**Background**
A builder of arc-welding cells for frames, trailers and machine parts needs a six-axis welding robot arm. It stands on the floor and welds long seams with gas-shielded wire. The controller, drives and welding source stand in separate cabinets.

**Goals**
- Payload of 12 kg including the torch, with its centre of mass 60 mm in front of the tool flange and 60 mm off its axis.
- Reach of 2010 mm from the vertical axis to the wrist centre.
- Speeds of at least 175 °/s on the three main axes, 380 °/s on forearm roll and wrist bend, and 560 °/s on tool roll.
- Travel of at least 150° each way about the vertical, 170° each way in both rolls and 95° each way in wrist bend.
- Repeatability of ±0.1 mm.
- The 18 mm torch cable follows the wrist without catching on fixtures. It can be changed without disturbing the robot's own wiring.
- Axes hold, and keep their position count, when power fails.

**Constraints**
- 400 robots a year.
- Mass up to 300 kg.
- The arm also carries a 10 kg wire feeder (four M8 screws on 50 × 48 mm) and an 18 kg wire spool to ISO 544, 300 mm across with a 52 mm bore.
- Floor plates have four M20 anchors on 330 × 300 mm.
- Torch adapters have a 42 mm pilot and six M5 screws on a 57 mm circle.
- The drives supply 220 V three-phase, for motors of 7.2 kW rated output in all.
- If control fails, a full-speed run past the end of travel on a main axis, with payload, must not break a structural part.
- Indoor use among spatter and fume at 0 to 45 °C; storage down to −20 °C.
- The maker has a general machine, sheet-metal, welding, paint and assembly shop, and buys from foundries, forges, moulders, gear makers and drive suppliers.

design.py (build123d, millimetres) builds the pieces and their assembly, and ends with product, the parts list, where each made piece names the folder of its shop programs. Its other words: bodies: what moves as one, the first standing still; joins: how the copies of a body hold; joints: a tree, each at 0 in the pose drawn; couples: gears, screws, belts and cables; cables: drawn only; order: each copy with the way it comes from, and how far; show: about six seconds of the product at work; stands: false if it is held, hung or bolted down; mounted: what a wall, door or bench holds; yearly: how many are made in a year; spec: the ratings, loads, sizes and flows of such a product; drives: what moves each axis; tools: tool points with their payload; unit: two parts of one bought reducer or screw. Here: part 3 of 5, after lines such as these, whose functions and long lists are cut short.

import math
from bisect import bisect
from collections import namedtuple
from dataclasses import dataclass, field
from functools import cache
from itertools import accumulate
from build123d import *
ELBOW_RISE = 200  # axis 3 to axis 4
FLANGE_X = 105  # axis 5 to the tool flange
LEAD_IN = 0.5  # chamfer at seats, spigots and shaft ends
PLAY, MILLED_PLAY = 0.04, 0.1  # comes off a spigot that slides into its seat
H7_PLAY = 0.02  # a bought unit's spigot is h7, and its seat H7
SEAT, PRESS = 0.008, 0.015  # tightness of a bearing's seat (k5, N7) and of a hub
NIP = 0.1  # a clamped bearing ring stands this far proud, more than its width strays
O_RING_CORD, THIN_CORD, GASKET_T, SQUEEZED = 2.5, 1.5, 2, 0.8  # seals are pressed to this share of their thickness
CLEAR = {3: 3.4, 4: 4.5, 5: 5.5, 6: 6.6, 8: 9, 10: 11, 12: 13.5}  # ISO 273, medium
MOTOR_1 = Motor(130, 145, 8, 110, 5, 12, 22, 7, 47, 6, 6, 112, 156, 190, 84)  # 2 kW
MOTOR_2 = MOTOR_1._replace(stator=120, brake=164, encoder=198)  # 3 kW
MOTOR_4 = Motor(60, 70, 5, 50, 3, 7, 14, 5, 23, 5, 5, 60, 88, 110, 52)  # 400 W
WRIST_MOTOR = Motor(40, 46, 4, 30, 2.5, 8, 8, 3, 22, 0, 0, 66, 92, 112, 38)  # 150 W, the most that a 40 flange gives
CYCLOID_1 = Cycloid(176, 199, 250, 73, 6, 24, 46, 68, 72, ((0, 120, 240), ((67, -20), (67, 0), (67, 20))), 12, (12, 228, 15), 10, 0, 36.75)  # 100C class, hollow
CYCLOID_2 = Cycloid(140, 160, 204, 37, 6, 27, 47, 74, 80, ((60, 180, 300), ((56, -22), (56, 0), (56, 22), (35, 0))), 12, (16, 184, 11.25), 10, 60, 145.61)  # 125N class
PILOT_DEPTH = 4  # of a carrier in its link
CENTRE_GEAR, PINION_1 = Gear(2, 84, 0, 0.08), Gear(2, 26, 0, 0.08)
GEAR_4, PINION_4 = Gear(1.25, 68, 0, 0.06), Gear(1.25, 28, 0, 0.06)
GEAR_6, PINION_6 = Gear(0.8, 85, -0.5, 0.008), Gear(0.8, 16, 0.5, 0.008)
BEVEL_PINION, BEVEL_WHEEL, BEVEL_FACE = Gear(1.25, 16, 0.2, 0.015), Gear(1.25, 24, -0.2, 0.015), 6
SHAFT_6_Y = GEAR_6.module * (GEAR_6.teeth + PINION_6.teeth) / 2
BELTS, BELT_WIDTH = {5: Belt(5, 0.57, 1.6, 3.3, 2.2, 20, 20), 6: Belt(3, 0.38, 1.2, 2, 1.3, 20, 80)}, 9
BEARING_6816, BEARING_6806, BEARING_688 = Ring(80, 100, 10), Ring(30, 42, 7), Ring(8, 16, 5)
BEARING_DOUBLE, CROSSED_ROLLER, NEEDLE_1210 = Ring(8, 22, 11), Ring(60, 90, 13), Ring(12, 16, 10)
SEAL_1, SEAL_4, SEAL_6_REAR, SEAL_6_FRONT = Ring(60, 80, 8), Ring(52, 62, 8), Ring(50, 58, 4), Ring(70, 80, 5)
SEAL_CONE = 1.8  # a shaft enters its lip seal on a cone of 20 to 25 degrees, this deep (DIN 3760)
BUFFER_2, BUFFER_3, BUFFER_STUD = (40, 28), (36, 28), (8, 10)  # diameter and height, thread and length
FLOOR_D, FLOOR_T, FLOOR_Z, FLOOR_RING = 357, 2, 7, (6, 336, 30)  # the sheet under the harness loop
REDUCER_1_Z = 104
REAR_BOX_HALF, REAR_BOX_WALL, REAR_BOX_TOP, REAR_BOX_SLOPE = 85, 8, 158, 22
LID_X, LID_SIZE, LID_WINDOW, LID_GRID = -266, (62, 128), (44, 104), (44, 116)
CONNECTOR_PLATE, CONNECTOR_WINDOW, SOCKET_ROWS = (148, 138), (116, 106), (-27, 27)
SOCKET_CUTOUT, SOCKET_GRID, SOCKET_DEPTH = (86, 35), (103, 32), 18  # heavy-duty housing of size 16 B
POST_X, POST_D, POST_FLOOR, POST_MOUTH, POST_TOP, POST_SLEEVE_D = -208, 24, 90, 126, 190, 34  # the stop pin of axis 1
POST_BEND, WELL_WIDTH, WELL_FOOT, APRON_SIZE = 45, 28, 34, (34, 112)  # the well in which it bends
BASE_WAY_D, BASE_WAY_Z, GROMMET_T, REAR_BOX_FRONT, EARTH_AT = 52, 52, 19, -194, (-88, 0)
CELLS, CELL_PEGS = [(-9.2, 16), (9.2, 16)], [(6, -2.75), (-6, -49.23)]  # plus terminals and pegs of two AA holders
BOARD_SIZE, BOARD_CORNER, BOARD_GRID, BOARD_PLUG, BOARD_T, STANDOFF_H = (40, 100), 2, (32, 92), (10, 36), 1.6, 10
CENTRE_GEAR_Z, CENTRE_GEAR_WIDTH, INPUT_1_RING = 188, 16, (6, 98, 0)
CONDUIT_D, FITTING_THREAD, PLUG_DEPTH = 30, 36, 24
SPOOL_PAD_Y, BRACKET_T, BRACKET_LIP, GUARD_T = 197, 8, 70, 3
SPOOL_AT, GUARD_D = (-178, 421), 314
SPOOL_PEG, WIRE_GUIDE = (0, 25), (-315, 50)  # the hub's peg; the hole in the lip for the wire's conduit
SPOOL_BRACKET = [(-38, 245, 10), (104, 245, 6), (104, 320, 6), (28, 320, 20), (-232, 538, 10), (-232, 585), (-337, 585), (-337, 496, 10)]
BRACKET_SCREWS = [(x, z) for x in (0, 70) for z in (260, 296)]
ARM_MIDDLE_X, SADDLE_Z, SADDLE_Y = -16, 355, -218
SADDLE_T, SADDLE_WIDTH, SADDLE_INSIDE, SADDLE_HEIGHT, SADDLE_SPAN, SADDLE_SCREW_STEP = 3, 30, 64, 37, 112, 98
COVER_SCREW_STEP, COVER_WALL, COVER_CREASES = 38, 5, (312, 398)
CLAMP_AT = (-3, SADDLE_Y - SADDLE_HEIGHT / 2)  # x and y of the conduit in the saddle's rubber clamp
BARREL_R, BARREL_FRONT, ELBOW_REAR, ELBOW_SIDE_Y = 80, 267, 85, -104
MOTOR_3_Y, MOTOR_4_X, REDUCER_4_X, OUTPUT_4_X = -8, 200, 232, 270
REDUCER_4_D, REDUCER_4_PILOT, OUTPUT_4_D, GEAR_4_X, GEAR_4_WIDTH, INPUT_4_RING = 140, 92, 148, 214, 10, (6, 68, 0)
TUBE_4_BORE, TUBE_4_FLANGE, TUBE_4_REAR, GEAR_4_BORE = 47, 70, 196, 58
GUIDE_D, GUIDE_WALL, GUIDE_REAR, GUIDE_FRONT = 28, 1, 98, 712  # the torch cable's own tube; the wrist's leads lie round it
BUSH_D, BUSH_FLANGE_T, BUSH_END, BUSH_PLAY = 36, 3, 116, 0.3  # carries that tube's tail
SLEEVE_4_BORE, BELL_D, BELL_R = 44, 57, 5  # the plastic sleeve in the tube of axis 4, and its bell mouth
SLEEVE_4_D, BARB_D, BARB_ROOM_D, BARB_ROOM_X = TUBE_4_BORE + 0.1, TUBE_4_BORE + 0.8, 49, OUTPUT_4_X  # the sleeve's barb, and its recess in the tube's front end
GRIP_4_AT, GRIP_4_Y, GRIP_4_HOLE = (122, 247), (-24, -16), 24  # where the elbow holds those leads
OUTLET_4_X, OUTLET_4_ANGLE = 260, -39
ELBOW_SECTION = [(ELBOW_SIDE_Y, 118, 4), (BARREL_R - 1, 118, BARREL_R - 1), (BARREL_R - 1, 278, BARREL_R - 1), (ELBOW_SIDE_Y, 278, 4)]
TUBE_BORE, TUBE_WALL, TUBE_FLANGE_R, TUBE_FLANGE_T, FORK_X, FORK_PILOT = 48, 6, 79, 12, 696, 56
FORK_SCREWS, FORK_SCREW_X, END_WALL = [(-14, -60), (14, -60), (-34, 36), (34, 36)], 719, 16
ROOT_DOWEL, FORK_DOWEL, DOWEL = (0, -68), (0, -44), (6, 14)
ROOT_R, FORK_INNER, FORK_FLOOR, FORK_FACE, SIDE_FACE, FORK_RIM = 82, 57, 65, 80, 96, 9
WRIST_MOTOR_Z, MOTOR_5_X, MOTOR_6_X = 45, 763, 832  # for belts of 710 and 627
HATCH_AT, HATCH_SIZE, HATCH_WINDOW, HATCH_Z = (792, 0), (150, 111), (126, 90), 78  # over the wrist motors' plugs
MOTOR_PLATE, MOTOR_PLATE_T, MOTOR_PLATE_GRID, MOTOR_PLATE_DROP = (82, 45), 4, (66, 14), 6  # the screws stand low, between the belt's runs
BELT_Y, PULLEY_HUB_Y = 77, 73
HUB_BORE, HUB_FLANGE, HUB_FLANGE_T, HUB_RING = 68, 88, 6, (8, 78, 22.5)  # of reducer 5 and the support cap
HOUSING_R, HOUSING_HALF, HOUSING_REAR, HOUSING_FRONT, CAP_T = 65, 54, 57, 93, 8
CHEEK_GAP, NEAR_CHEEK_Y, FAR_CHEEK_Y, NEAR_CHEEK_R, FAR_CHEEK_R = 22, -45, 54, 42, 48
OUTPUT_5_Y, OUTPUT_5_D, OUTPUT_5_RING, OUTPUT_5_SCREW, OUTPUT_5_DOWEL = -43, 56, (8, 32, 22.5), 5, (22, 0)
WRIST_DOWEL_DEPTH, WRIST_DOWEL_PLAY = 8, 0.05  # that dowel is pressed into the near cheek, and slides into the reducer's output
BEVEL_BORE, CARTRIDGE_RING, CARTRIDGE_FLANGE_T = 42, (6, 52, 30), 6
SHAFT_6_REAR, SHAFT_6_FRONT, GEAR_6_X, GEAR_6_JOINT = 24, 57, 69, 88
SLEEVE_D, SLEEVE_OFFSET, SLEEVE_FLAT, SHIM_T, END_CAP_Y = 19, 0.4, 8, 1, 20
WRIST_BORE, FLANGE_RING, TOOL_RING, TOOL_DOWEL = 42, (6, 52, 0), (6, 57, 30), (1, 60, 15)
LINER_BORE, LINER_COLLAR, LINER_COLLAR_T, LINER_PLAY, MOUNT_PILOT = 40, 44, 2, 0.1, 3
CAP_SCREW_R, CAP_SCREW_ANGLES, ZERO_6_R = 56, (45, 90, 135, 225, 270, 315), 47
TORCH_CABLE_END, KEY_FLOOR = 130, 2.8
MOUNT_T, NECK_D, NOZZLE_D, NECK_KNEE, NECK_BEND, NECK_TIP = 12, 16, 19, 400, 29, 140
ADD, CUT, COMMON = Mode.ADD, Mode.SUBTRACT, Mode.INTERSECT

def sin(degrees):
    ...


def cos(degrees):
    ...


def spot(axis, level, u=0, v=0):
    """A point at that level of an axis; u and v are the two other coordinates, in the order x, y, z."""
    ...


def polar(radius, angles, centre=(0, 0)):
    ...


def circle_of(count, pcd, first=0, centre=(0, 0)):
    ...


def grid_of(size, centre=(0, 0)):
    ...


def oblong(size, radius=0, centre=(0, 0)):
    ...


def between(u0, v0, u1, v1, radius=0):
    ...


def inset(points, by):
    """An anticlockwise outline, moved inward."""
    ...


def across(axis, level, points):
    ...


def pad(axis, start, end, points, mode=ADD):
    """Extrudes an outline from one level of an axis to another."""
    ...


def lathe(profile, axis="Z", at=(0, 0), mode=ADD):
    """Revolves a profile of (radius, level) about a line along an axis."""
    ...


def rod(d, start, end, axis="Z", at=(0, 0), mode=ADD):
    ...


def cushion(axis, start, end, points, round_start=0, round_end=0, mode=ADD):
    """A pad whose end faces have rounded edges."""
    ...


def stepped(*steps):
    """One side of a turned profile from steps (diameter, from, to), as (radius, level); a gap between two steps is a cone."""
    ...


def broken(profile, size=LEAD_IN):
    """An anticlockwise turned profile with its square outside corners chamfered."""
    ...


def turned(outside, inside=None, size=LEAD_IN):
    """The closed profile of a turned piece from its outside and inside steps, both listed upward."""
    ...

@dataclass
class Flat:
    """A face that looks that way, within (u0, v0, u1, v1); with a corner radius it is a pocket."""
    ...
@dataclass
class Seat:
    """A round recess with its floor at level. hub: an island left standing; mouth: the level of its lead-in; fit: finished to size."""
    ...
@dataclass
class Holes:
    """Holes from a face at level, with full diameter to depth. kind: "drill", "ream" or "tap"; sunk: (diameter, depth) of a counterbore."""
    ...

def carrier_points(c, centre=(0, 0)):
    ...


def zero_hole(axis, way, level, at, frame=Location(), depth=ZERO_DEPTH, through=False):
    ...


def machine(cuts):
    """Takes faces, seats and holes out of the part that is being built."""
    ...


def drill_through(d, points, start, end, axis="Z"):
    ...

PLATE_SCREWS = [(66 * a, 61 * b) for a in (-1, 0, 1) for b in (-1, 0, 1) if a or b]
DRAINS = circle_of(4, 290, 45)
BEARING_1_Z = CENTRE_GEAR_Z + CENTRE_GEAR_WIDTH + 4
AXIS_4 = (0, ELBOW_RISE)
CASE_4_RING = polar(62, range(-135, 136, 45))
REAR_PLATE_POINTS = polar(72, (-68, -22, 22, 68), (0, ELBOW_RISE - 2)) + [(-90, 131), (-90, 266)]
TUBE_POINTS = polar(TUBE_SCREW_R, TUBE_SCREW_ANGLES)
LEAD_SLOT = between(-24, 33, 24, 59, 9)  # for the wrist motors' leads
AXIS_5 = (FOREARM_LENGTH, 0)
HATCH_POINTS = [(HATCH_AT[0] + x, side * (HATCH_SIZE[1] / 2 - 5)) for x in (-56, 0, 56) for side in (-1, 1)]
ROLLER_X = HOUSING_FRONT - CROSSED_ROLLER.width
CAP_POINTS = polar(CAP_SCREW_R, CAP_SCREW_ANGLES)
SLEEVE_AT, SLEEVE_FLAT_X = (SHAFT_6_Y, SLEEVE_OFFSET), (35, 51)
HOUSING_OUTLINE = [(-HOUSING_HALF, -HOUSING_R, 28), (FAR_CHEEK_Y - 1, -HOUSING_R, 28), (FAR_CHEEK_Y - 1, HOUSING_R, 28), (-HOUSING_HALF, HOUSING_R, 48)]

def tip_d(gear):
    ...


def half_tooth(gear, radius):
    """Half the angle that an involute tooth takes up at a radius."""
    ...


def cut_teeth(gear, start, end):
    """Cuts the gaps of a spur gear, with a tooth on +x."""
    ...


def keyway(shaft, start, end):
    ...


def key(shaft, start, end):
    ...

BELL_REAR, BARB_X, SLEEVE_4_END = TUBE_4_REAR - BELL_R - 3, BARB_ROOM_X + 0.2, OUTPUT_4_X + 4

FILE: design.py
SLEEVE_4 = [(BELL_D / 2 - 1, BELL_REAR), (BELL_D / 2, BELL_REAR + 1), (BELL_D / 2, TUBE_4_REAR), (SLEEVE_4_D / 2, TUBE_4_REAR), (SLEEVE_4_D / 2, BARB_X), (BARB_D / 2, BARB_X), (BARB_D / 2, BARB_X + 1),
            (TUBE_4_BORE / 2 - 0.4, SLEEVE_4_END), (SLEEVE_4_BORE / 2 + 0.6, SLEEVE_4_END), (SLEEVE_4_BORE / 2, SLEEVE_4_END - 3), (SLEEVE_4_BORE / 2, BELL_REAR, BELL_R)]


def make_lead_sleeve():
    """Pressed into the tube of axis 4 from behind until its barb snaps out; the wrist's leads run in over its bell mouth and touch no steel."""
    with BuildPart() as sleeve:
        lathe(SLEEVE_4)
    return sleeve.part


TORCH_SOCKET_D, TORCH_SOCKET_NOSE, TORCH_SOCKET_RING, REAR_PLATE_T = 58, (29, 16), (3, 48, 90), 4
BUSH_FROM = ELBOW_REAR - REAR_PLATE_T - BUSH_FLANGE_T
GUIDE_BUSH = turned([(TORCH_SOCKET_D, BUSH_FROM, BUSH_FROM + BUSH_FLANGE_T), (BUSH_D, BUSH_FROM + BUSH_FLANGE_T, BUSH_END)],
                    [(TORCH_SOCKET_NOSE[0] + 1, BUSH_FROM, GUIDE_REAR - 2), (GUIDE_D + BUSH_PLAY, GUIDE_REAR - 1, BUSH_END - 4), (GUIDE_D + 4, BUSH_END, BUSH_END)])
BUSH_HOLES = Holes("socket screws", "-Z", BUSH_FROM, circle_of(*TORCH_SOCKET_RING), CLEAR[4], BUSH_FLANGE_T + 1, through=True)


def make_guide_bush():
    """The torch guide's rear bearing; its flange is clamped between the torch cable's socket and the rear plate."""
    with BuildPart() as bush:
        lathe(GUIDE_BUSH)
        machine([BUSH_HOLES])
    return bush.part


CENTRE_GEAR_BLANK = turned([(tip_d(CENTRE_GEAR), 0, CENTRE_GEAR_WIDTH), (85, CENTRE_GEAR_WIDTH, BEARING_1_Z - CENTRE_GEAR_Z)], [(BEARING_6816.bore + PLAY, 0, BEARING_1_Z - CENTRE_GEAR_Z)])
CENTRE_GEAR_HOLES = Holes("screws", "+Z", CENTRE_GEAR_WIDTH, circle_of(*INPUT_1_RING), CLEAR[6], CENTRE_GEAR_WIDTH + 1, through=True, sunk=(11, 7))


def make_centre_gear():
    with BuildPart() as gear:
        lathe(CENTRE_GEAR_BLANK)
        machine([CENTRE_GEAR_HOLES])
        cut_teeth(CENTRE_GEAR, -1, CENTRE_GEAR_WIDTH + 1)
    return gear.part


GEAR_4_BLANK = turned([(tip_d(GEAR_4), 0, GEAR_4_WIDTH)], [(GEAR_4_BORE, 0, GEAR_4_WIDTH)])
GEAR_4_HOLES = Holes("screws", "+Z", GEAR_4_WIDTH, circle_of(*INPUT_4_RING), CLEAR[3], GEAR_4_WIDTH + 1, through=True, sunk=(6, 4))


def make_gear_4():
    with BuildPart() as gear:
        lathe(GEAR_4_BLANK)
        machine([GEAR_4_HOLES])
        cut_teeth(GEAR_4, -1, GEAR_4_WIDTH + 1)
    return gear.part

# The motors' pinions: z = 0 is the motor's flange.
PINION_1_TEETH, PINION_4_TEETH = (-49, -30), (-24, -13.5)
PINION_1_BLANK = turned([(tip_d(PINION_1), *PINION_1_TEETH), (38, PINION_1_TEETH[1], -MOTOR_1.shoulder)], [(MOTOR_1.shaft, PINION_1_TEETH[0], -MOTOR_1.shoulder)])
PINION_4_BLANK = turned([(tip_d(PINION_4), *PINION_4_TEETH), (26, PINION_4_TEETH[1], -MOTOR_4.shoulder)], [(MOTOR_4.shaft, PINION_4_TEETH[0], -MOTOR_4.shoulder)])


def motor_pinion(blank, gear, teeth, motor):
    with BuildPart() as pinion:
        lathe(blank)
        keyway(motor.shaft, teeth[0], 0)
        cut_teeth(gear, teeth[0] - 1, teeth[1] + 1)
    return pinion.part


def make_pinion_1():
    return motor_pinion(PINION_1_BLANK, PINION_1, PINION_1_TEETH, MOTOR_1)


def make_pinion_4():
    return motor_pinion(PINION_4_BLANK, PINION_4, PINION_4_TEETH, MOTOR_4)


# Round axis 5, z is the distance from the middle of the fork.
SUPPORT_Y = FORK_FLOOR + HUB_FLANGE_T - BEARING_6806.width
HUB_END, CARTRIDGE_FACE = FORK_FLOOR + HUB_FLANGE_T, FAR_CHEEK_Y + CARTRIDGE_FLANGE_T
CARTRIDGE = turned([(BEVEL_BORE - PLAY, FAR_CHEEK_Y - 2.5, FAR_CHEEK_Y), (62, FAR_CHEEK_Y, CARTRIDGE_FACE), (33, CARTRIDGE_FACE, SUPPORT_Y), (BEARING_6806.bore + SEAT, SUPPORT_Y, HUB_END + 1.5)],
                   [(32, FAR_CHEEK_Y - 2.5, FAR_CHEEK_Y + 0.5), (26, FAR_CHEEK_Y + 0.5, FAR_CHEEK_Y + 3), (BEARING_DOUBLE.outside - SEAT, FAR_CHEEK_Y + 3, HUB_END), (19, HUB_END, HUB_END + 1.5)], 0.3)
CARTRIDGE_FIXING = Holes("flange screws", "+Z", CARTRIDGE_FACE, circle_of(*CARTRIDGE_RING), CLEAR[3], CARTRIDGE_FLANGE_T + 1, through=True)


def make_cartridge():
    """The wrist's left trunnion, which holds the bevel pinion's bearing."""
    with BuildPart() as cartridge:
        lathe(CARTRIDGE)
        machine([CARTRIDGE_FIXING])
    return cartridge.part


SUPPORT_CAP = turned([(HUB_BORE - PLAY, FORK_FLOOR - 4, FORK_FLOOR), (HUB_FLANGE, FORK_FLOOR, HUB_END), (52, HUB_END, HUB_END + 1.5)],
                     [(63, FORK_FLOOR - 4, SUPPORT_Y), (BEARING_6806.outside - SEAT, SUPPORT_Y, HUB_END), (39, HUB_END, HUB_END + 1.5)], 0.3)
SUPPORT_CAP_FIXING = Holes("flange screws", "+Z", HUB_END, circle_of(*HUB_RING), CLEAR[4], HUB_FLANGE_T + 1, through=True)


def make_support_cap():
    with BuildPart() as cap:
        lathe(SUPPORT_CAP)
        machine([SUPPORT_CAP_FIXING])
    return cap.part


# Along axis 6, z is the distance from axis 5.
# The rear bearing locates the shaft: its inner ring slides on an h5 journal and is clamped by the end screw. Needles run on the shaft close behind the pinion.
SHAFT_6_END, SHAFT_6_FLAT, CENTRE_HOLE, PINION_6_TEETH, JOURNAL = 8.5, 3.2, 2, (GEAR_6_X, GEAR_6_X + 10), BEARING_688.bore - SEAT / 2
SHAFT_6_SHOULDER, SLEEVE_END, SHAFT_6_NECK = SHAFT_6_REAR + BEARING_688.width, SHAFT_6_FRONT + NEEDLE_1210.width, 10.4
NEEDLE_PLAY, CUP_OVERSIZE = 0.03, 0.025  # a drawn cup comes oversize, and takes its size in the seat
RACEWAY = (NEEDLE_1210.bore, SHAFT_6_SHOULDER + 4, SLEEVE_END - 1)
PINION_SHAFT = turned([(JOURNAL, SHAFT_6_END, SHAFT_6_SHOULDER), (SHAFT_6_NECK, SHAFT_6_SHOULDER, SHAFT_6_SHOULDER + 1.5), (*RACEWAY[:2], GEAR_6_X), (tip_d(PINION_6), *PINION_6_TEETH)], size=0.3)
PINION_RELIEF = (11.4, RACEWAY[2], GEAR_6_X)  # under the teeth's root: the hob and the grinding wheel run out in it
PINION_SHAFT_FLAT = Flat("flat for the bevel wheel", "+X", SHAFT_6_FLAT, (-9, SHAFT_6_END - 6, 9, SHAFT_6_REAR - 5), 3.5)
WHEEL_SCREW_HOLE = Holes("bevel wheel screw", "-Z", SHAFT_6_END, [(0, 0)], 4, 9, "tap")


def make_pinion_shaft():
    with BuildPart() as shaft:
        lathe(PINION_SHAFT)
        lathe(between(PINION_RELIEF[0] / 2, PINION_RELIEF[1], SLEEVE_D / 2, PINION_RELIEF[2]), mode=CUT)
        machine([PINION_SHAFT_FLAT, WHEEL_SCREW_HOLE])
        cut_teeth(PINION_6, PINION_6_TEETH[0], PINION_6_TEETH[1] + 1)
    return shaft.part


SLEEVE = turned([(SLEEVE_D - PLAY / 2, SHAFT_6_REAR, SLEEVE_END)], [(13.5, SHAFT_6_REAR, SLEEVE_END)], 0.3)
SLEEVE_CUTS = [Seat("rear bearing seat", "-Z", SHAFT_6_SHOULDER, BEARING_688.outside - SEAT, (0, -SLEEVE_OFFSET), fit=True),
               Seat("needle bearing seat", "+Z", SHAFT_6_FRONT, NEEDLE_1210.outside - SEAT, (0, -SLEEVE_OFFSET), fit=True),
               Flat("flat for the set screws", "+Y", SLEEVE_FLAT, (-12, SLEEVE_FLAT_X[0], 12, SLEEVE_FLAT_X[1]), 3.5)]


def make_eccentric_sleeve():
    """Two set screws on its flat turn it against each other, which moves the pinion into mesh by 0.07 for 10 degrees, and lock it."""
    with BuildPart() as sleeve:
        lathe(SLEEVE)
        machine(SLEEVE_CUTS)
    return sleeve.part


GEAR_6_TEETH, COLLAR_X = (GEAR_6_X, ROLLER_X - 0.5), GEAR_6_JOINT - LINER_COLLAR_T
GEAR_6_TRACK = (SEAL_6_REAR.bore, HOUSING_REAR + 5, GEAR_6_X)
GEAR_6_BLANK = turned([(SEAL_6_REAR.bore - 2 * SEAL_CONE, HOUSING_REAR, HOUSING_REAR), GEAR_6_TRACK, (tip_d(GEAR_6), *GEAR_6_TEETH), (64, GEAR_6_TEETH[1], ROLLER_X), (CROSSED_ROLLER.bore + SEAT, ROLLER_X, GEAR_6_JOINT)],
                      [(WRIST_BORE, HOUSING_REAR, COLLAR_X), (LINER_COLLAR + 0.4, COLLAR_X, GEAR_6_JOINT)], 0.3)
GEAR_6_HOLES = Holes("flange screws", "+Z", GEAR_6_JOINT, circle_of(*FLANGE_RING), 4, 9.5, "tap")


def make_gear_6():
    with BuildPart() as gear:
        lathe(GEAR_6_BLANK)
        machine([GEAR_6_HOLES])
        cut_teeth(GEAR_6, GEAR_6_X - 1, ROLLER_X)
    return gear.part


LINER_D, LINER_END = WRIST_BORE - LINER_PLAY, FLANGE_X - MOUNT_PILOT - 1
LINER = turned([(LINER_D, HOUSING_REAR, COLLAR_X), (LINER_COLLAR, COLLAR_X, GEAR_6_JOINT), (LINER_D, GEAR_6_JOINT, LINER_END)], [(LINER_BORE, HOUSING_REAR, LINER_END)], 0.3)


def make_wrist_liner():
    """Keeps the torch cable off the steel; its collar lies between gear and flange."""
    with BuildPart() as liner:
        lathe(LINER)
    return liner.part


FLANGE_TRACK = (SEAL_6_FRONT.bore, HOUSING_FRONT, FLANGE_X - 4)
TOOL_FLANGE = turned([(CROSSED_ROLLER.bore - PLAY / 2, GEAR_6_JOINT + NIP, HOUSING_FRONT), FLANGE_TRACK, (SEAL_6_FRONT.bore - 2 * SEAL_CONE, FLANGE_X, FLANGE_X)],
                     [(WRIST_BORE, GEAR_6_JOINT + NIP, FLANGE_X)], 0.3)
FLANGE_FIXING = Holes("screws into the gear", "+Z", FLANGE_X, circle_of(*FLANGE_RING), CLEAR[4], FLANGE_X - GEAR_6_JOINT + 1, through=True, sunk=(7.5, 5))
TOOL_HOLES = Holes("tool screws", "+Z", FLANGE_X, circle_of(*TOOL_RING), 5, 7.5, "tap")
TOOL_FLANGE_CUTS = [FLANGE_FIXING, TOOL_HOLES, Holes("tool dowel", "+Z", FLANGE_X, circle_of(*TOOL_DOWEL), 5, 6, "ream")]


def make_tool_flange():
    with BuildPart() as flange:
        lathe(TOOL_FLANGE)
        machine(TOOL_FLANGE_CUTS)
    return flange.part


# ================================================================ laser-cut pieces, each lying flat on z = 0
Blank = namedtuple("Blank", "thickness outline holes windows", defaults=((), ()))  # holes: (diameter, points)


def flat_piece(blank, cuts=()):
    with BuildPart() as plate:
        if isinstance(blank.outline, list):
            pad("Z", 0, blank.thickness, blank.outline)
        else:
            rod(blank.outline, 0, blank.thickness)
        for d, points in blank.holes:
            drill_through(d, points, 0, blank.thickness)
        for window in blank.windows:
            pad("Z", 0, blank.thickness, window, CUT)
        machine(cuts)
    return plate.part


def tapped_through(name, blank, points, d):
    return Holes(name, "+Z", blank.thickness, points, d, blank.thickness + 1, "tap", True)


SOCKET_POINTS = [p for row in SOCKET_ROWS for p in grid_of(SOCKET_GRID, (0, row))]
CONNECTOR_BLANK = Blank(4, oblong(CONNECTOR_PLATE, 8), [(CLEAR[5], PLATE_SCREWS)], [oblong(SOCKET_CUTOUT, 3, (0, row)) for row in SOCKET_ROWS])
SOCKET_HOLES = tapped_through("socket screws", CONNECTOR_BLANK, SOCKET_POINTS, 4)
GASKET_BLANK = Blank(GASKET_T, oblong(CONNECTOR_PLATE, 8), [(CLEAR[5], PLATE_SCREWS)], [oblong(CONNECTOR_WINDOW, 8)])
LID_BLANK = Blank(3, oblong(LID_SIZE, 6), [(CLEAR[4], grid_of(LID_GRID))])
LID_GASKET_BLANK = LID_BLANK._replace(thickness=GASKET_T, windows=[oblong(LID_WINDOW, 4)])
STANDOFF_HOLES = Holes("standoffs", "+Z", LID_BLANK.thickness, grid_of(BOARD_GRID), 4.2, LID_BLANK.thickness + 1, through=True)


FLOOR_BLANK = Blank(FLOOR_T, FLOOR_D, [(CLEAR[5], circle_of(*FLOOR_RING)), (9, DRAINS)])
APRON_BLANK = Blank(GASKET_T, oblong(APRON_SIZE, 6), [(POST_D - 1, [(0, 0)])])


def make_base_floor():
    """Shuts the base below and carries the harness loop."""
    return flat_piece(FLOOR_BLANK)


def make_stop_pin_apron():
    """Stretched over the stop pin; it keeps spatter out of the pin's well."""
    return flat_piece(APRON_BLANK)


def make_connector_plate():
    return flat_piece(CONNECTOR_BLANK, [SOCKET_HOLES])


def make_connector_gasket():
    return flat_piece(GASKET_BLANK)


def make_lid_gasket():
    return flat_piece(LID_GASKET_BLANK)


def make_battery_lid():
    return flat_piece(LID_BLANK, [STANDOFF_HOLES])


def make_battery_board():
    """Carries the two cells that keep the encoders' turn count; holders, cells, diodes, fuse and plug aren't drawn here"""
    return flat_piece(Blank(BOARD_T, oblong(BOARD_SIZE, BOARD_CORNER), [(3.2, grid_of(BOARD_GRID)), (2.64, [(x + u, y + v) for x, y in CELLS for u, v in CELL_PEGS])]))


NOTCH_R, NOTCH_ANGLE, NOTCH_WIDTH = 55, -45, 24  # motor 3's leads are laid in from the edge, with their plugs on
GROMMET_AT = polar(NOTCH_R, [NOTCH_ANGLE], (0, ELBOW_RISE - 2))[0]
MOTOR_3_LEADS = [(8, GROMMET_AT[0] - 4), (5, GROMMET_AT[0] + 5)]  # diameter and y


def notch(reach, more=0):
    """The rear plate's notch, this far out from its grommet's middle, and that much wider a side."""
    half = NOTCH_WIDTH / 2 + more
    (y, z), c, s = GROMMET_AT, cos(NOTCH_ANGLE), sin(NOTCH_ANGLE)
    return [(y + u * c - v * s, z + u * s + v * c, r) for u, v, r in ((-half, -half, half - 0.5), (reach, -half, 0), (reach, half, 0), (-half, half, half - 0.5))]


REAR_BLANK = Blank(REAR_PLATE_T, inset(ELBOW_SECTION, 0.5), [(CLEAR[4], REAR_PLATE_POINTS), (BUSH_D + 0.3, [AXIS_4])], [notch(30)])
TORCH_SOCKET_HOLES = tapped_through("torch socket screws", REAR_BLANK, circle_of(*TORCH_SOCKET_RING, AXIS_4), 4)


def make_elbow_rear_plate():
    return flat_piece(REAR_BLANK, [TORCH_SOCKET_HOLES])


WRIST_MOTOR_POINTS = circle_of(2, WRIST_MOTOR.pcd, 45)
MOTOR_PLATE_BLANK = Blank(MOTOR_PLATE_T, oblong(MOTOR_PLATE, 6), [(WRIST_MOTOR.spigot + 0.4, [(0, 0)]), (CLEAR[4], [(-y, x) for x, y in WRIST_MOTOR_POINTS])],
                          [oblong((CLEAR[4] + 4, CLEAR[4]), CLEAR[4] / 2, p) for p in grid_of(MOTOR_PLATE_GRID, (0, MOTOR_PLATE_DROP))])  # the slots tension the belt


@cache
def make_motor_plate():
    return flat_piece(MOTOR_PLATE_BLANK)


HATCH_BLANK = Blank(2, oblong(HATCH_SIZE, 6, HATCH_AT), [(CLEAR[4], HATCH_POINTS)])


def make_motor_hatch():
    return flat_piece(HATCH_BLANK)


CAP_BLANK = Blank(CAP_T, HOUSING_OUTLINE, [(SEAL_6_FRONT.outside - 3, [(0, 0)])])
CAP_FIXING = Holes("screws", "+Z", CAP_T, CAP_POINTS, CLEAR[4], CAP_T + 1, through=True, sunk=(8, 4.5))
CAP_CUTS = [Seat("seal seat", "+Z", -0.5, SEAL_6_FRONT.outside, mouth=CAP_T, fit=True), CAP_FIXING,
            zero_hole(6, "+Z", CAP_T, polar(ZERO_6_R, [TOOL_DOWEL[2]])[0], depth=4.5)]  # lines up with the tool's dowel


def make_wrist_cap():
    return flat_piece(CAP_BLANK, CAP_CUTS)


GUARD_POINTS = polar(64, (110, 170, 290, 350))
GUARD_BLANK = Blank(GUARD_T, GUARD_D, [(CLEAR[12], [(0, 0)]), (CLEAR[6], GUARD_POINTS), (CLEAR[8], [SPOOL_PEG])])


def make_spool_guard():
    return flat_piece(GUARD_BLANK)


BRACKET_BLANK = Blank(BRACKET_T, SPOOL_BRACKET, [(CLEAR[10], BRACKET_SCREWS), (CLEAR[12], [SPOOL_AT]), (CLEAR[8], [(SPOOL_AT[0] + SPOOL_PEG[0], SPOOL_AT[1] + SPOOL_PEG[1])])])
GUARD_HOLES = tapped_through("guard screws", BRACKET_BLANK, [(SPOOL_AT[0] + x, SPOOL_AT[1] + z) for x, z in GUARD_POINTS], 6)
BRACKET_BEND_R = BRACKET_T * 1.5


def make_spool_bracket():
    """Its top is bent over the spool, toward -z."""
    (x1, top), (x0, _) = SPOOL_BRACKET[5:7]
    t, r = BRACKET_T, BRACKET_BEND_R
    with BuildPart() as bracket:
        add(flat_piece(BRACKET_BLANK, [GUARD_HOLES]))
        pad("X", x0, x1, [(top - 1, 0), (top - 1, t), (top + r + t, t, r + t), (top + r + t, t - BRACKET_LIP), (top + r, t - BRACKET_LIP), (top + r, 0, r)])
        drill_through(CLEAR[12], [(WIRE_GUIDE[0], t - WIRE_GUIDE[1])], top + r, top + r + t, "Y")
    return bracket.part


SADDLE_FEET = [(side * SADDLE_SCREW_STEP / 2, 0) for side in (-1, 1)]
SADDLE_TOP_HOLES = Holes("cover screws", "+Z", SADDLE_HEIGHT + SADDLE_T, [(side * COVER_SCREW_STEP / 2, 0) for side in (-1, 1)], 3, SADDLE_T + 1, "tap", True)


def make_saddle():
    """Squeezes the conduit's clamp against the arm and carries its cover."""
    t, inner, top = SADDLE_T, SADDLE_INSIDE / 2, SADDLE_HEIGHT
    half = [(inner, top, t), (inner, 0, 2 * t), (SADDLE_SPAN / 2, 0, 0), (SADDLE_SPAN / 2, t, 0), (inner + t, t, t), (inner + t, top + t, 2 * t)]
    with BuildPart() as saddle:
        pad("Y", -SADDLE_WIDTH / 2, SADDLE_WIDTH / 2, half + [(-x, z, r) for x, z, r in half[::-1]])
        drill_through(CLEAR[5], SADDLE_FEET, 0, t)
        machine([SADDLE_TOP_HOLES])
    return saddle.part


# ================================================================ standard parts
HEADS = {3: (5.5, 2.5), 4: (7, 3), 5: (8.5, 4), 6: (10, 5), 8: (13, 6), 10: (16, 8), 12: (18, 10)}  # ISO 4762: head and key
BUTTONS = {3: (5.7, 1.65, 2), 4: (7.6, 2.2, 2.5), 5: (9.5, 2.75, 3)}  # ISO 7380: head, height and key
WASHERS = {4: (12, 1), 5: (10, 1), 6: (12, 1.6), 8: (15, 1.6)}  # ISO 10644: hardened, and captive on the screw


def hexagon_socket(flats, start, end):
    pad("Z", start, end, polar(flats / 2 / cos(30), range(0, 360, 60)), CUT)


def shank(d, length):
    lead = min(0.12 * d, 0.6)
    return [(0, -length), (d / 2 - lead, -length), (d / 2, lead - length), (d / 2, 0)]


@cache
def make_screw(standard, d, length):
    with BuildPart() as screw:
        if standard in ("ISO4762", "ISO10644"):
            (head, flats), (washer, t) = HEADS[d], WASHERS[d] if standard == "ISO10644" else (0, 0)
            under = [(washer / 2, 0), (washer / 2, t)] if t else []
            lathe([*shank(d, length - t), *under, (head / 2, t), (head / 2, t + 0.9 * d), (head / 2 - 0.1 * d, t + d), (0, t + d)])
            hexagon_socket(flats, t + 0.45 * d, t + d)
        elif standard == "ISO7380":
            head, high, flats = BUTTONS[d]
            lathe([*shank(d, length), (head / 2, 0), (head / 2, 0.15 * high), (0.4 * head, 0.6 * high), (0.21 * head, high), (0, high)])
            hexagon_socket(flats, 0.4 * high, high)
        else:
            lathe([*shank(d, length), (0, 0)])
            hexagon_socket(d / 2, -0.39 * length, 0)
    return screw.part


@cache
def make_ring(bore, outside, width):
    """A washer, spacer, standoff, dowel or bearing ring."""
    with BuildPart() as ring:
        lathe(broken(grid_of(((outside - bore) / 2, width), ((outside + bore) / 4, width / 2)), 0.3))
    return ring.part


@cache
def make_inner_ring(size):
    return make_ring(size.bore, size.bore + 0.4 * (size.outside - size.bore), size.width)


@cache
def make_outer_ring(size):
    return make_ring(size.bore + 0.4 * (size.outside - size.bore) + 0.1, size.outside, size.width)


def make_lip_seal(size):
    """Lip and rubber rim are drawn 0.1 into shaft and seat."""
    lip, rim, w = size.bore / 2 - 0.1, size.outside / 2 + 0.1, size.width
    with BuildPart() as seal:
        lathe([(lip + 0.8, 0), (rim, 0), (rim, w), (rim - 1, w), (rim - 1, 1.2), (lip + 1.8, 1.2), (lip + 1.8, w - 0.6), (lip + 0.7, w - 0.6), (lip, w - 1.4), (lip + 0.8, w / 3)])
    return seal.part


@cache
def make_o_ring(bore, cord=O_RING_CORD):
    with BuildPart() as ring:
        Torus((bore + cord) / 2, cord / 2)
    return ring.part


def o_ring_groove(bore, face, way):
    """A groove in a face at z = face that looks up (1) or down (-1)."""
    middle = (bore + O_RING_CORD) / 2
    lathe(between(middle - 1.7, face - SQUEEZED * O_RING_CORD * way, middle + 1.7, face), mode=CUT)


@cache
def make_buffer(d, high):
    with BuildPart() as buffer:
        lathe([*shank(*BUFFER_STUD), (d / 2, 0), (d / 2, high, 2), (0, high)])
    return buffer.part


def make_post_sleeve():
    """Stretched over the stop pin of axis 1."""
    with BuildPart() as sleeve:
        lathe(turned([(POST_SLEEVE_D, REAR_BOX_TOP + GASKET_T, POST_TOP)], [(POST_D - 1, REAR_BOX_TOP + GASKET_T, POST_TOP)], 1))
    return sleeve.part


LUG_T, LUG_END, EARTH_WIRE = 1, 20, 4


@cache
def make_earth_lug():
    with BuildPart() as lug:
        rod(10, 0, LUG_T)
        pad("Z", 0, LUG_T, between(-LUG_END, -2.5, 0, 2.5))
        rod(EARTH_WIRE + 1, -LUG_END, -10, "X", (0, LUG_T + 2))
        rod(5.3, 0, LUG_T, mode=CUT)
    return lug.part


# The leads in the tube of axis 1: diameter, x and y.
TUBE_LEADS = {"power 1": (10, -10, 12), "power 2": (12, 13, 5), "power trunk": (14, -8, -12), "encoder 1": (6, 3, 17), "encoder 2": (6, -1, 2), "encoder trunk": (9, 8, -12)}
EARTH_LEAD = (EARTH_WIRE, -18, 1)
# The leads through axis 4, from right to left: diameter, y in the forearm's clamp, and x and z in the elbow's grommet.
# Power: 4 x 0.5 and 2 x 0.25 mm2; encoder: three screened pairs. They lie in a ring 8 wide between the torch guide and the sleeve.
WRIST_LEADS = {"encoder 6": (5.5, -18, (6, -4)), "power 5": (6.5, -8, (4, 4)), "earth": (EARTH_WIRE, 0, (0, -4)), "power 6": (6.5, 8, (-4, 4)), "encoder 5": (5.5, 18, (-6, -4))}
WRIST_LEADS_Z, BASE_GROMMET_X, FOREARM_CLAMP_X = 48, (REAR_BOX_FRONT, REAR_BOX_FRONT + GROMMET_T), (FORK_X - END_WALL, FORK_X - 4)
GRIP = 1  # a rubber insert is this much larger, a side, than its hole, and so closes on its leads


def make_forearm_clamp():
    """Grips the wrist motors' leads at the turning end of axis 4."""
    with BuildPart() as clamp:
        pad("X", *FOREARM_CLAMP_X, inset(LEAD_SLOT, -GRIP))
        for d, y, _ in WRIST_LEADS.values():
            rod(d, *FOREARM_CLAMP_X, "X", (y, WRIST_LEADS_Z), CUT)
    return clamp.part


def make_conduit_clamp():
    """Fills the saddle, with a lip on each side of it; the saddle's screws close it on the conduit."""
    half, ends = SADDLE_INSIDE / 2, SADDLE_WIDTH / 2
    with BuildPart() as clamp:
        pad("Y", -ends, ends, [(-half - GRIP / 2, -GRIP), (half + GRIP / 2, -GRIP), (half + GRIP / 2, SADDLE_HEIGHT, SADDLE_T), (-half - GRIP / 2, SADDLE_HEIGHT, SADDLE_T)])
        for side in (-1, 1):
            pad("Y", side * ends, side * (ends + 2), between(-half - SADDLE_T, 0, half + SADDLE_T, SADDLE_HEIGHT, 2))
        rod(CONDUIT_D, -ends - 2, ends + 2, "Y", (CLAMP_AT[0] - ARM_MIDDLE_X, SADDLE_Y - CLAMP_AT[1]), CUT)
    return clamp.part


def grommet(hole, start, end, grip, leads):
    """Split, with a lip on each side of its wall; leads: (diameter, x, y)."""
    r, lip = hole / 2 + grip, hole / 2 + 3 * grip + 1
    with BuildPart() as part:
        lathe([(0, start - 2), (lip, start - 2, 1), (lip, start), (r, start), (r, end), (lip, end), (lip, end + 2, 1), (0, end + 2)])
        for d, *at in leads:
            rod(d, start - 2, end + 2, at=at, mode=CUT)
    return part.part


@cache
def make_harness_grommet():
    """One in the base's wall and one on the turret grip the two ends of the loop of axis 1."""
    return grommet(BASE_WAY_D, 0, GROMMET_T, GRIP, [(d, y, -x) for d, x, y in (*TUBE_LEADS.values(), EARTH_LEAD)])


def make_wrist_lead_grommet():
    return grommet(GRIP_4_HOLE, *GRIP_4_Y, GRIP / 2, [(d, x, -z) for d, _, (x, z) in WRIST_LEADS.values()])


def make_elbow_grommet():
    """Slides into the rear plate's notch and fills it."""
    t = REAR_BLANK.thickness
    with BuildPart() as part:
        for start, end, outline in ((-2, 0, notch(22, 3)), (0, t, notch(22, GRIP / 2)), (t, t + 2, notch(12, 3))):
            pad("Z", start, end, outline)
        for d, y in MOTOR_3_LEADS:
            rod(d, -2, t + 2, at=(y, GROMMET_AT[1]), mode=CUT)
    return part.part


# ================================================================ servo motors: z = 0 is the flange, the shaft points down, the plugs to +x
POWER_PLUG_Z = 80  # on the large motors
SMALL_PLUG_H = 5  # the small ones take flat keyed plugs, drawn as one with their sockets


def motor_section(m):
    """The square frame, with its corners notched for the screws."""
    half, notch = m.square / 2, round(m.pcd / 2 * cos(45) - HEADS[m.screw][0] / 2 - 2.5)
    corner = [(half, notch, 1.5), (notch, notch, 2), (notch, half, 1.5)]
    return [(x * cos(a) - y * sin(a), x * sin(a) + y * cos(a), r) for a in range(0, 360, 90) for x, y, r in corner]


def cooling_ribs(m, start, end):
    """Cuts the grooves between a large motor's ribs."""
    for y in range(-30, 31, 10) if m.square > 100 else ():
        groove = Solid.extrude(across("Z", start, between(m.square / 2 - 3, y - 2.5, m.square / 2 + 3, y + 2.5, 1.5)), (0, 0, end - start))
        add([Rot(0, 0, angle) * groove for angle in (90, 180, 270)], mode=CUT)


def journal(m):
    return m.shaft + (6 if m.shaft > 8 else 2)


@cache
def make_stator(m):
    with BuildPart() as stator:
        pad("Z", 0, m.plate, oblong((m.square, m.square), m.square / 14))
        rod(m.spigot - PLAY / 2, -m.spigot_h, 0)
        pad("Z", m.plate, m.stator, motor_section(m))
        cooling_ribs(m, m.plate, m.stator)
        if m is WRIST_MOTOR:
            drill_through(m.screw, WRIST_MOTOR_POINTS, 0, m.plate)
        else:
            drill_through(CLEAR[m.screw], circle_of(4, m.pcd, 45), 0, m.plate)
        if m.square > 100:
            cushion("X", m.square / 2 - 1, m.square / 2 + 28, oblong((46, 46), 5, (0, POWER_PLUG_Z)), 0, 2)
            lathe(turned([(42, m.square / 2 + 27, m.square / 2 + 38), (26, m.square / 2 + 38, m.square / 2 + 55)], size=1.5), "X", (0, POWER_PLUG_Z))
        else:
            pad("X", m.square / 2 - 1, m.square / 2 + SMALL_PLUG_H, oblong((14, 14), 2, (0, m.stator - 10)))
        lathe(stepped((journal(m) + 0.1, -m.spigot_h, m.plate + 4), (0.56 * m.square, m.plate + 4, m.stator - 6), (journal(m) + 0.1, m.stator - 6, m.stator)) + [(0, m.stator), (0, -m.spigot_h)], mode=CUT)
    return stator.part


@cache
def make_brake(m):
    with BuildPart() as brake:
        cushion("Z", m.stator, m.brake, motor_section(m), 0.6, 1)
        cooling_ribs(m, m.stator, m.brake)
        lathe(stepped((0.6 * m.square, m.stator, m.stator + 8), (journal(m) + 1, m.stator + 8, m.brake)) + [(0, m.brake), (0, m.stator)], mode=CUT)
    return brake.part


@cache
def make_encoder(m):
    middle = (m.brake + m.encoder) / 2
    with BuildPart() as encoder:
        lathe([(0, m.brake), (m.encoder_d / 2, m.brake), (m.encoder_d / 2, m.encoder, m.encoder_d / 14), (0, m.encoder)])
        if m.square > 100:
            lathe(turned([(24, m.encoder_d / 2 - 4, m.square / 2 + 2), (19, m.square / 2 + 2, m.square / 2 + 11)], size=1), "X", (0, middle))
        else:
            pad("X", m.encoder_d / 2 - 3, m.square / 2 + SMALL_PLUG_H, oblong((14, 12), 2, (0, middle)))
        rod(0.6 * m.encoder_d, m.brake, m.brake + 10, mode=CUT)
    return encoder.part


@cache
def make_rotor(m):
    """Shaft, magnets, brake disc and code disc."""
    d = journal(m)
    with BuildPart() as rotor:
        lathe(turned([(m.shaft - SEAT, -m.tip, -m.shoulder), (d, -m.shoulder, m.plate + 6), (0.56 * m.square - 1, m.plate + 6, m.stator - 8), (d, m.stator - 8, m.stator + 2),
                      (0.6 * m.square - 2, m.stator + 2, m.stator + 7), (d, m.stator + 7, m.brake + 4), (0.6 * m.encoder_d - 2, m.brake + 4, m.brake + 6)], size=0.4))
        key(m.shaft, 2 - m.tip, -m.shoulder - 2)
        if m.end_screw:
            rod(m.end_screw, -m.tip, 3 * m.end_screw - m.tip, mode=CUT)
    return rotor.part


# ================================================================ reducers; their teeth aren't drawn
def case_o_ring(c):
    return c.body + 4.5


def carrier_o_ring(c):
    """Outside the screws that come from the grease, inside those that come from the air."""
    return c.carrier - 9.5 if c.head_seat else 100


def make_cycloid_case(c):
    """With the pin ring and the outer races of the main bearings."""
    with BuildPart() as case:
        lathe(turned([(c.body, c.front, c.flange_from), (c.flange, c.flange_from, c.flange_to), (c.body - H7_PLAY, c.flange_to, c.back)], [(c.carrier, c.front, c.back)]))
        drill_through(c.case_screw if c.head_seat else CLEAR[c.case_screw], circle_of(*c.case_ring), c.flange_from, c.flange_to)
        o_ring_groove(case_o_ring(c), c.flange_to, 1)
    return case.part


def make_cycloid_carrier(c):
    """With the cranks, their spur wheels and the two discs."""
    points = carrier_points(c)
    with BuildPart() as carrier:
        lathe(turned([(c.carrier - H7_PLAY, 0, c.length)], [(c.bore, 0, c.length)]))
        if c.head_seat:
            drill_through(CLEAR[c.carrier_screw], points, 0, c.length)
            drill_through(HEADS[c.carrier_screw][0] + 1.5, points, c.head_seat, c.length)
            rod(0.42 * c.carrier, 0, 5, mode=CUT)
        else:
            drill_through(c.carrier_screw, points, 0, 26)
        o_ring_groove(carrier_o_ring(c), 0, -1)
    return carrier.part


def make_hollow_input():
    """Reducer 1's sun gear, with the flange for the centre gear."""
    start, flange = REDUCER_1_Z + 46, CENTRE_GEAR_Z - 10
    with BuildPart() as sleeve:
        lathe(turned([(CYCLOID_1.bore - 0.1, start, flange), (112, flange, CENTRE_GEAR_Z), (BEARING_6816.bore + SEAT, CENTRE_GEAR_Z, BEARING_1_Z + BEARING_6816.width)],
                     [(SEAL_1.bore + 4, start, BEARING_1_Z + BEARING_6816.width)]))
        drill_through(6, circle_of(*INPUT_1_RING), flange, CENTRE_GEAR_Z)
    return sleeve.part


INPUT_GEAR_END = -84


@cache
def make_input_gear():
    """The sun gear of reducers 2 and 3, bored for the motor's shaft."""
    m = MOTOR_2
    with BuildPart() as gear:
        lathe(turned([(22, INPUT_GEAR_END, -56), (CYCLOID_2.bore - 2, -56, -m.shoulder)], [(CLEAR[6], INPUT_GEAR_END, -m.tip - 1), (m.shaft, -m.tip - 1, -m.shoulder)]))
        keyway(m.shaft, -m.tip - 1, 0)
    return gear.part


CASE_4_END, CASE_4_O_RING, TUBE_4_O_RING, WAVE_4_HUB = OUTPUT_4_X - 16, 100, 58, 62
OUTLET_4_HOLE = Holes("grease outlet", "+Y", OUTPUT_4_D / 2, [(0, 0)], 6, OUTPUT_4_D / 2 - WAVE_4_HUB / 2 + 2, "tap", True, frame=Rot(0, 0, OUTLET_4_ANGLE - 90) * Pos(0, 0, OUTLET_4_X))

def make_wave_4_case():
    with BuildPart() as case:
        spigot = REDUCER_4_X - PILOT_DEPTH
        lathe(turned([(REDUCER_4_PILOT - H7_PLAY, spigot, REDUCER_4_X), (REDUCER_4_D, REDUCER_4_X, CASE_4_END)],
                     [(80, spigot, REDUCER_4_X), (WAVE_4_HUB + 0.1, REDUCER_4_X, REDUCER_4_X + 6), (104.1, REDUCER_4_X + 6, CASE_4_END)]))
        drill_through(5, CASE_4_RING, REDUCER_4_X, REDUCER_4_X + 12)
        o_ring_groove(CASE_4_O_RING, REDUCER_4_X, -1)
    return case.part


def make_wave_4_output():
    with BuildPart() as output:
        lathe(turned([(104, REDUCER_4_X + 6.5, CASE_4_END + 1), (OUTPUT_4_D, CASE_4_END + 1, OUTPUT_4_X)],
                     [(WAVE_4_HUB + 0.1, REDUCER_4_X + 6.5, OUTPUT_4_X - 8), (SEAL_4.bore + 0.5, OUTPUT_4_X - 8, OUTPUT_4_X - 4), (TUBE_4_FLANGE, OUTPUT_4_X - 4, OUTPUT_4_X)]))
        drill_through(6, TUBE_POINTS, CASE_4_END + 1, OUTPUT_4_X)
        drill_through(DOWEL[0], [ROOT_DOWEL], OUTPUT_4_X - DOWEL[1] / 2, OUTPUT_4_X)
        machine([OUTLET_4_HOLE])
        o_ring_groove(TUBE_4_O_RING, OUTPUT_4_X - 4, 1)
    return output.part


def make_wave_4_generator():
    flange = GEAR_4_X + GEAR_4_WIDTH
    with BuildPart() as generator:
        lathe(turned([(GEAR_4_BORE - PLAY / 2, GEAR_4_X, flange), (76, flange, flange + 7), (WAVE_4_HUB, flange + 7, OUTPUT_4_X - 9)], [(SEAL_4.bore + 2, GEAR_4_X, OUTPUT_4_X - 9)]))
        drill_through(3, circle_of(*INPUT_4_RING), flange, flange + 7)
    return generator.part


def make_wave_5_case():
    with BuildPart() as case:
        lathe(turned([(HUB_BORE - PLAY / 2, 2 - NEAR_CHEEK_Y, FORK_FLOOR), (HUB_FLANGE, FORK_FLOOR, HUB_END)], [(OUTPUT_5_D + 0.1, 2 - NEAR_CHEEK_Y, 62), (20.1, 62, HUB_END)]))
        drill_through(CLEAR[4], circle_of(*HUB_RING), FORK_FLOOR, HUB_END)
    return case.part


def make_wave_5_output():
    with BuildPart() as output:
        lathe(turned([(OUTPUT_5_D - PLAY / 2, -OUTPUT_5_Y, 61.5)]))
        rod(20.1, 54, 62, mode=CUT)
        drill_through(OUTPUT_5_SCREW, circle_of(*OUTPUT_5_RING), -OUTPUT_5_Y, 9.5 - OUTPUT_5_Y)
        drill_through(DOWEL[0] + WRIST_DOWEL_PLAY, [OUTPUT_5_DOWEL], -OUTPUT_5_Y, DOWEL[1] / 2 - OUTPUT_5_Y)
    return output.part


PULLEY_TEETH, PULLEY_WEB, PULLEY_END = (3.5, 14), 10.5, 15.5
SHAFT_END = PULLEY_HUB_Y + PULLEY_WEB - 0.5


def make_wave_5_generator():
    with BuildPart() as generator:
        lathe(turned([(20, 54.5, HUB_END), (13, HUB_END, PULLEY_HUB_Y), (8 - SEAT, PULLEY_HUB_Y, SHAFT_END)]))
        key(8, PULLEY_HUB_Y + 1, SHAFT_END - 1)
        rod(4, SHAFT_END - 11, SHAFT_END, mode=CUT)
    return generator.part


# ================================================================ bevel set, pulleys and belts
def bevel_teeth(gear, mate, first):
    """A straight bevel gear's toothed rim, with its apex at the origin; first: the angle of a tooth."""
    m, teeth, shift, _ = gear
    cone, reach = math.degrees(math.atan2(teeth, mate.teeth)), m * math.hypot(teeth, mate.teeth) / 2
    virtual = gear._replace(teeth=teeth / cos(cone))
    pitch = m * virtual.teeth / 2
    heights = [m * (shift + h) for h in (-1.25, -0.4, 0.3, 1)]

    def on_back_cone(height, share=1):
        return (share * (reach * sin(cone) + height * cos(cone)), share * (reach * cos(cone) - height * sin(cone)))

    flank = [(on_back_cone(h), half_tooth(virtual, pitch + h) / cos(cone)) for h in heights]
    tooth = [(p, -a) for p, a in flank] + flank[::-1]
    slopes = [(r / z, first + k * 360 / teeth + a) for k in range(teeth) for (r, z), a in tooth]
    toe = 1 - BEVEL_FACE / reach
    rim = [on_back_cone(heights[0] - 0.4, toe), on_back_cone(heights[-1] + 0.2, toe), on_back_cone(heights[-1] + 0.2), on_back_cone(heights[0] - 0.4)]
    with BuildPart() as toothed:
        loft([across("Z", z, [(z * s * cos(a), z * s * sin(a)) for s, a in slopes]) for z in (rim[1][1] - 1, rim[3][1] + 1)], ruled=True)
        lathe([(0, rim[0][1]), *rim, (0, rim[3][1])], mode=COMMON)
    return toothed.part


PINION_SEAT, WHEEL_FACE = HUB_END - BEARING_DOUBLE.width - SHIM_T, SHAFT_6_END - 1


def make_bevel_pinion():
    with BuildPart() as pinion:
        add(Pos(0, 0, SHAFT_6_Y) * bevel_teeth(BEVEL_PINION, BEVEL_WHEEL, 0))
        lathe(turned([(12, SHAFT_6_Y + 13, PINION_SEAT), (JOURNAL, PINION_SEAT, SHAFT_END)]))
        pad("Z", PULLEY_HUB_Y + 1, SHAFT_END - 1, between(KEY_FLOOR, -1, 5, 1), CUT)
        rod(4, SHAFT_END - 11, SHAFT_END, mode=CUT)
    return pinion.part


def make_bevel_wheel():
    """The wrist's bore holds its hub in line while the shaft slides in; the end screw draws it home against its shim."""
    with BuildPart() as wheel:
        add(bevel_teeth(BEVEL_WHEEL, BEVEL_PINION, 180 / BEVEL_WHEEL.teeth))
        lathe(turned([(13, WHEEL_FACE, SHAFT_6_REAR - SHIM_T)], size=0.3))
        lathe([(0, 0), (4, 0), (4, SHAFT_6_REAR - SHIM_T - LEAD_IN), (4 + LEAD_IN, SHAFT_6_REAR - SHIM_T), (0, SHAFT_6_REAR - SHIM_T)], mode=CUT)
        pad("Z", WHEEL_FACE, SHAFT_6_REAR - 8, between(SHAFT_6_FLAT + 0.01, -3, 4.5, 3))
    return wheel.part


def pulley_d(belt, teeth):
    return round(teeth * belt.pitch / math.pi - 2 * belt.pitch_line, 2)


def cut_grooves(belt, teeth, start, end):
    """HTD grooves: round at the bottom, and flared at the lips."""
    r, half = pulley_d(belt, teeth) / 2, belt.groove / 2
    flank = [(r - belt.depth, 0.85 * half, 0.8 * half), (r - 0.06 * belt.pitch, 1.05 * half, 0.1 * belt.pitch), (r + 0.02 * belt.pitch, 0.48 * belt.pitch, 0)]
    groove = Solid.extrude(across("Z", start, [(x, -y, radius) for x, y, radius in flank] + flank[::-1]), (0, 0, end - start))
    add([Rot(0, 0, k * 360 / teeth) * groove for k in range(teeth)], mode=CUT)


MOTOR_PULLEY_Z, MOTOR_PULLEY_TEETH, MOTOR_PULLEY_END = 3.5, (8, 18.5), 20
MOTOR_PULLEY_HOLE = Holes("set screw on the key", "+X", 9, [(0, 3.3)], 3, 7, "tap", True)


def make_motor_pulley(belt):
    d, (start, end) = pulley_d(belt, belt.motor_teeth), MOTOR_PULLEY_TEETH
    with BuildPart() as pulley:
        lathe(turned([(18, 0, 6.5), (round(d) + 5, 6.5, start), (d, start, end), (round(d) + 5, end, MOTOR_PULLEY_END)], [(WRIST_MOTOR.shaft, 0, MOTOR_PULLEY_END)], 0.3))
        cut_grooves(belt, belt.motor_teeth, start, end)
        keyway(WRIST_MOTOR.shaft, 0, MOTOR_PULLEY_END)
        machine([MOTOR_PULLEY_HOLE])
    return pulley.part


def make_driven_pulley(belt):
    d = pulley_d(belt, belt.driven_teeth)
    with BuildPart() as pulley:
        lathe(turned([(16, 0, PULLEY_TEETH[0]), (d, *PULLEY_TEETH), (round(d) + 5, PULLEY_TEETH[1], PULLEY_END)], [(8, 0, PULLEY_WEB), (13, PULLEY_WEB, PULLEY_END)], 0.3))
        cut_grooves(belt, belt.driven_teeth, *PULLEY_TEETH)
        keyway(8, 0, PULLEY_END)
    return pulley.part


def make_pulley_key():
    with BuildPart() as feather:
        pad("Z", PULLEY_HUB_Y + 1, SHAFT_END - 1, between(KEY_FLOOR, -0.99, KEY_FLOOR + 2, 0.99))
    return feather.part


def make_belt(motor_x, size):
    """A closed band on both pulleys; its teeth lie in their grooves and aren't drawn."""
    small, large = Vector(motor_x, WRIST_MOTOR_Z), Vector(*AXIS_5)
    run = (large - small).length
    along = math.degrees(math.atan2((large - small).Y, (large - small).X))
    first, second = (pulley_d(size, teeth) / 2 for teeth in (size.motor_teeth, size.driven_teeth))
    touch = math.degrees(math.acos((first - second) / run))

    def loop(more):
        a, b = ([spot("Y", 0, *p) for p in polar(r + more, (along + touch, along + back, along - touch), tuple(centre))] for r, centre, back in ((first, small, 180), (second, large, 0)))
        return Face(Wire([Edge.make_three_point_arc(*a), Edge.make_line(a[2], b[2]), Edge.make_three_point_arc(*b), Edge.make_line(a[0], b[0])]))

    with BuildPart() as belt:
        extrude(loop(size.back), BELT_WIDTH, dir=(0, 1, 0))
        extrude(loop(0), BELT_WIDTH, dir=(0, 1, 0), mode=CUT)
    return belt.part


# ================================================================ connectors, spool hub and torch
SOCKET_FLANGE, SOCKET_GASKET_T = oblong((SOCKET_GRID[0] + 11, 44), 4), 2.5


@cache
def make_socket_gasket():
    return flat_piece(Blank(SOCKET_GASKET_T, SOCKET_FLANGE, [(CLEAR[4], grid_of(SOCKET_GRID))], [oblong(SOCKET_CUTOUT, 3)]))


@cache
def make_base_socket():
    with BuildPart() as socket:
        pad("Z", 0, 4, SOCKET_FLANGE)
        cushion("Z", 4, 21, oblong((92, 43), 5), 0, 1.5)
        pad("Z", 9, 21, oblong((84, 35), 2), CUT)
        pad("Z", -SOCKET_DEPTH, 0, oblong((SOCKET_CUTOUT[0] - 1, SOCKET_CUTOUT[1] - 1), 3))
        drill_through(CLEAR[4], grid_of(SOCKET_GRID), 0, 4)
    return socket.part


@cache
def make_conduit_plug():
    with BuildPart() as plug:
        lathe(turned([(33, -PLUG_DEPTH, -9), (FITTING_THREAD, -9, 0), (FITTING_THREAD + 3, 0, 3)]))
    return plug.part


def make_torch_socket():
    with BuildPart() as socket:
        lathe(turned([(TORCH_SOCKET_NOSE[0], -TORCH_SOCKET_NOSE[1], 0), (TORCH_SOCKET_D, 0, 4), (36, 4, 22)]))
        rod(26, 8, 22, mode=CUT)
        drill_through(CLEAR[4], circle_of(*TORCH_SOCKET_RING), 0, 4)
    return socket.part


HUB_THREAD, HUB_SEAT_END, HUB_LENGTH, DRIVE_PIN_R = 48, 113, 131, 44.5


def make_spool_hub():
    """For ISO 544 spools of 300, 103 wide: a pin drives the drag brake, and a peg keeps the spindle from turning on its screw."""
    with BuildPart() as hub:
        lathe(turned([(105, 0, 10), (50, 10, HUB_SEAT_END), (HUB_THREAD, HUB_SEAT_END, HUB_LENGTH)], size=1))
        lathe(turned([(9, 9, 25)], size=1), at=(DRIVE_PIN_R, 0))
        lathe(turned([(CLEAR[8] - 0.5, -GUARD_T - 6, 1)]), at=(SPOOL_PEG[0], -SPOOL_PEG[1]))
        rod(12, 0, 28, mode=CUT)
    return hub.part


def make_spool_nut():
    """Holds the spool on."""
    with BuildPart() as nut:
        lathe(turned([(84, HUB_SEAT_END, HUB_SEAT_END + 4), (68, HUB_SEAT_END + 4, HUB_LENGTH)], [(HUB_THREAD, HUB_SEAT_END, HUB_LENGTH)], 1))
        drill_through(14, circle_of(8, 74), HUB_SEAT_END + 4, HUB_LENGTH)
    return nut.part


MOUNT_THREAD, NECK_FROM, SENSOR_END = 68, 262, 280


def make_torch_mount():
    with BuildPart() as mount:
        lathe(turned([(WRIST_BORE - PLAY, FLANGE_X - MOUNT_PILOT, FLANGE_X), (72, FLANGE_X, FLANGE_X + 4), (MOUNT_THREAD, FLANGE_X + 4, FLANGE_X + MOUNT_T)], [(32, FLANGE_X - MOUNT_PILOT, FLANGE_X + MOUNT_T)]))
        drill_through(CLEAR[5], circle_of(*TOOL_RING), FLANGE_X, FLANGE_X + MOUNT_T)
        drill_through(9, circle_of(*TOOL_RING), FLANGE_X + 6, FLANGE_X + MOUNT_T)
        drill_through(5.05, circle_of(*TOOL_DOWEL), FLANGE_X, FLANGE_X + 5)
    return mount.part
